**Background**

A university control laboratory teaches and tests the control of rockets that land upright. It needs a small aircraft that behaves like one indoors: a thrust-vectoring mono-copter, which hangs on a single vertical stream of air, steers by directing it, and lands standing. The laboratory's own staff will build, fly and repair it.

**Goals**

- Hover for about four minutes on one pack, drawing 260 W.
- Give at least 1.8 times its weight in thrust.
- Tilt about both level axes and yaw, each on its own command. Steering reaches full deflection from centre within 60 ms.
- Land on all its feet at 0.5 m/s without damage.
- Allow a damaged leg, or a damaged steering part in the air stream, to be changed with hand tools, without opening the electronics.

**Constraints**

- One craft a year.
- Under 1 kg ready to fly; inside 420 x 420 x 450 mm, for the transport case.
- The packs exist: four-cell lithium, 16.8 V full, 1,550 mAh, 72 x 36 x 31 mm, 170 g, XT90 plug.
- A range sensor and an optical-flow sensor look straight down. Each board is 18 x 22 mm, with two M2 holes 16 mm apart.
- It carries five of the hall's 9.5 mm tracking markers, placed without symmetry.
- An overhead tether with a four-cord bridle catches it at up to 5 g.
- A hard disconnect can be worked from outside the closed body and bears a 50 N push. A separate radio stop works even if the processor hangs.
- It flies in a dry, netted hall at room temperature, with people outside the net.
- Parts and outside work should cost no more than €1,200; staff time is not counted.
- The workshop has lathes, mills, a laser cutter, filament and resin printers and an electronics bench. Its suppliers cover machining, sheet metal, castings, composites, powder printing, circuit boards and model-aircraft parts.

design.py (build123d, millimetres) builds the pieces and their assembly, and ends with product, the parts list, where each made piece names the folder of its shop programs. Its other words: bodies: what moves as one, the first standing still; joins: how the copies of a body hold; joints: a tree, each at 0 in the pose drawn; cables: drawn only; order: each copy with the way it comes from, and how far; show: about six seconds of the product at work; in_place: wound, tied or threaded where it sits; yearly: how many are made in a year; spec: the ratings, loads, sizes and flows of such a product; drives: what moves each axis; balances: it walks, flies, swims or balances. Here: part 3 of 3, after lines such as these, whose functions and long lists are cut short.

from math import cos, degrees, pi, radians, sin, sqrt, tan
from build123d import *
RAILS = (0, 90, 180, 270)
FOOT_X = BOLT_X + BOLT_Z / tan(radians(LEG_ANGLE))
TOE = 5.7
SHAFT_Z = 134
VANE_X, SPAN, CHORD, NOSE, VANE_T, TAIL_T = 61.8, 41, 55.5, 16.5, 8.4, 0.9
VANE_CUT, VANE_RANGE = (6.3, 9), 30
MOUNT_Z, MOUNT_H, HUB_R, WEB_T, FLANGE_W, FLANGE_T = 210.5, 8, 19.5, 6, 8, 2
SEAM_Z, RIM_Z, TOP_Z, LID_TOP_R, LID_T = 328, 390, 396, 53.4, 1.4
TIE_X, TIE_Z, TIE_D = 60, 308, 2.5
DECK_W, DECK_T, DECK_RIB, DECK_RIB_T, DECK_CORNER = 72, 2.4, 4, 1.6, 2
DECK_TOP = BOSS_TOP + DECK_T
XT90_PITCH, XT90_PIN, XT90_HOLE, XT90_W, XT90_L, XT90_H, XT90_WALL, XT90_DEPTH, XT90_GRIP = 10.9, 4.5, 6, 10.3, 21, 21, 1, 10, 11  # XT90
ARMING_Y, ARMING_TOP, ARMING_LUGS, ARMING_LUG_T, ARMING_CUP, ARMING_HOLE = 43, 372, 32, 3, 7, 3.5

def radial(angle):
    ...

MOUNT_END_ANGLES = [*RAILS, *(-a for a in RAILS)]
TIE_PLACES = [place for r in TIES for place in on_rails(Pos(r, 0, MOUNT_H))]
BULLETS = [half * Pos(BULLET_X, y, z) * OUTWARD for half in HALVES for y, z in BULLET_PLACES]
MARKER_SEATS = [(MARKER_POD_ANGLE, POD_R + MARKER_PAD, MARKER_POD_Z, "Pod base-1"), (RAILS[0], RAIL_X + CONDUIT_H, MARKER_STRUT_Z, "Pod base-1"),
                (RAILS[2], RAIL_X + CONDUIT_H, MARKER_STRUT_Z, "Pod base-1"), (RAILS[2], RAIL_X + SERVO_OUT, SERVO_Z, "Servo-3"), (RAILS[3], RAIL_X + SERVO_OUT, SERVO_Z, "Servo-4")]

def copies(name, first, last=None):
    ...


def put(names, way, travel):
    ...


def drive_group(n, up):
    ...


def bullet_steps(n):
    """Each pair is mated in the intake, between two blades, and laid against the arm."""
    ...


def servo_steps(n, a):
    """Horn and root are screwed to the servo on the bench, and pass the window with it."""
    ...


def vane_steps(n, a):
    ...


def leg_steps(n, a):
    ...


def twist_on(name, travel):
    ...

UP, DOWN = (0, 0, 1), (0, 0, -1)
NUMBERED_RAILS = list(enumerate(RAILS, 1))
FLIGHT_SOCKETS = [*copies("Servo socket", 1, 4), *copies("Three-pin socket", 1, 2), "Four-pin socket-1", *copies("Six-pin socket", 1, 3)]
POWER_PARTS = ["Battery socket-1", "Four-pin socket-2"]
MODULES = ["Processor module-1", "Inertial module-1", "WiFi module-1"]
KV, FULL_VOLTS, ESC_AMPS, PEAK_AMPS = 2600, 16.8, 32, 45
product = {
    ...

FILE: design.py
    "order": [
        {"put": ["Duct-1"]},
        *[put(f"Rail insert-{n}", radial(a), 8) for n, a in NUMBERED_RAILS],
        drive_group(1, 1), drive_group(2, -1),
        {"group": "mount", "steps": [{"put": ["@drive 2"]}, put("@drive 1", UP, 10), put(copies("Arm screw", 1, len(TIE_PLACES)), UP, 25)]},
        put("@mount", DOWN, 160),
        *[put(f"Mount screw-{n}", radial(a), 12) for n, a in enumerate(MOUNT_END_ANGLES, 1)],
        put("Upper propeller-1", UP, 25), put("Propeller nut-1", UP, 15), put("Lower propeller-1", DOWN, 100), put("Propeller nut-2", DOWN, 90),
        *[step for n, a in NUMBERED_RAILS for step in servo_steps(n, a)],
        *[step for n, a in NUMBERED_RAILS for step in vane_steps(n, a)],
        *[step for n, a in NUMBERED_RAILS for step in leg_steps(n, a)],
        {"group": "pod", "steps": [{"put": ["Pod base-1"]}, put(copies("Pod insert", 1, 4), UP, 10)]},
        put("@pod", UP, 35),
        *[put(f"Tongue screw-{n}", radial(a), 10) for n, a in NUMBERED_RAILS],
        {"group": "power", "steps": [{"put": ["Power board-1"]}, put(POWER_PARTS, UP, 10), put("Four-pin plug-2", UP, 10),
                                     put(copies("Controller tape", 1, 2), DOWN, 5), put(copies("Speed controller", 1, 2), DOWN, 10)]},
        {"group": "deck", "steps": [{"put": ["Battery deck-1"]}, put(copies("Deck insert", 1, 4), DOWN, 10), put(copies("Column insert", 1, 2), UP, 10),
                                    put("Arming socket-1", UP, 35), put(copies("Column screw", 1, 2), UP, 12), put("End pad-1", radial(RAILS[3]), 10),
                                    put(copies("Short spacer", 1, 4), DOWN, 10), put("@power", DOWN, 30), put(copies("Board screw", 1, 4), DOWN, 12),
                                    put("Receiver tape-1", UP, 8), put("Receiver-1", UP, 10)]},
        put("@deck", UP, 40),
        *[step for n in range(1, len(BULLETS) + 1) for step in bullet_steps(n)],
        {"put": ["Cable tie-1"], "in_place": "tied"},
        put(copies("Long spacer", 1, 4), UP, 12),
        {"group": "flight", "steps": [{"put": ["Flight board-1"]}, put("Module tape-1", UP, 5), put(MODULES + FLIGHT_SOCKETS, UP, 10)]},
        put("@flight", UP, 10),
        put(copies("Board screw", 5, 8), UP, 12),
        put([name.replace("socket", "plug") for name in FLIGHT_SOCKETS], UP, 12),
        {"put": ["Battery-1"], "path": [[0, 0, DECK_RIB + 1], [0, -95, 0]]},
        {"put": ["Battery strap-1"], "in_place": "threaded"},  # it lies in the deck's slots since before the power board went on, and is only drawn tight now
        {"put": ["Battery plug-1"], "path": [[0, 0, XT90_DEPTH + 2], [-30, 0, 0]]},
        twist_on("Pod shell-1", 70), twist_on("Lid-1", 12),
        *[put(f"Marker base-{n}", radial(seat[0]), 8) for n, seat in enumerate(MARKER_SEATS, 1)],
        *[put(f"Marker-{n}", radial(seat[0]), 10) for n, seat in enumerate(MARKER_SEATS, 1)],
        put("Arming key-1", UP, 40),
    ],
    "show": [{"light": True, "seconds": 0.4},
             *[{"move": {"upper rotor": 720 * k, "lower rotor": 720 * k, **{f"vane {n}": VANE_RANGE * v for n, v in enumerate(vanes, 1)}}, "seconds": 0.8, "steady": True}
               for k, vanes in enumerate([(0, 0, 0, 0), (1, 0, -1, 0), (-1, 0, 1, 0), (0, 1, 0, -1), (0, -1, 0, 1), (1, 1, 1, 1), (0, 0, 0, 0)], 1)]],
    # Each rotor is rated at 11.8 N; the stacked pair gives about 17 N, twice the weight. It hovers for four minutes on 260 W.
    # Loads: both rotors' thrust; a landing at 0.5 m/s, 10 N a foot; a fall into the tether at 5 g; a vane's lift at full throttle and full angle; a hand on the arming key.
    # The legs have no damper and bear a level drop of about 0.2 m; after a stop from higher up it is the tether that catches the craft.
    "spec": {"grams": 780, "size": [2 * (FOOT_X + TOE), 2 * (FOOT_X + TOE), TOP_Z], "volts": FULL_VOLTS, "watts": 260, "run_hours": 0.07,
             "loads": [{"on": "Mount half-1", "newtons": 24, "way": list(UP), "at": [0, 0, MOUNT_Z]},
                       {"on": "Battery deck-1", "newtons": 40, "way": list(DOWN), "at": [0, 0, DECK_TOP]},
                       {"on": "Foot-1", "newtons": 10, "way": list(UP), "at": [FOOT_X, 0, 0]},
                       {"on": "Arming socket-1", "newtons": 50, "way": list(DOWN), "at": [0, ARMING_Y, ARMING_TOP]},
                       {"on": "Pod base-1", "newtons": 40, "way": list(UP), "at": [0, 0, TIE_Z]},
                       {"on": "Vane-1", "newtons": 1.5, "way": [0, 1, 0], "at": [VANE_X - SPAN / 2, 0, SHAFT_Z]}]},
}
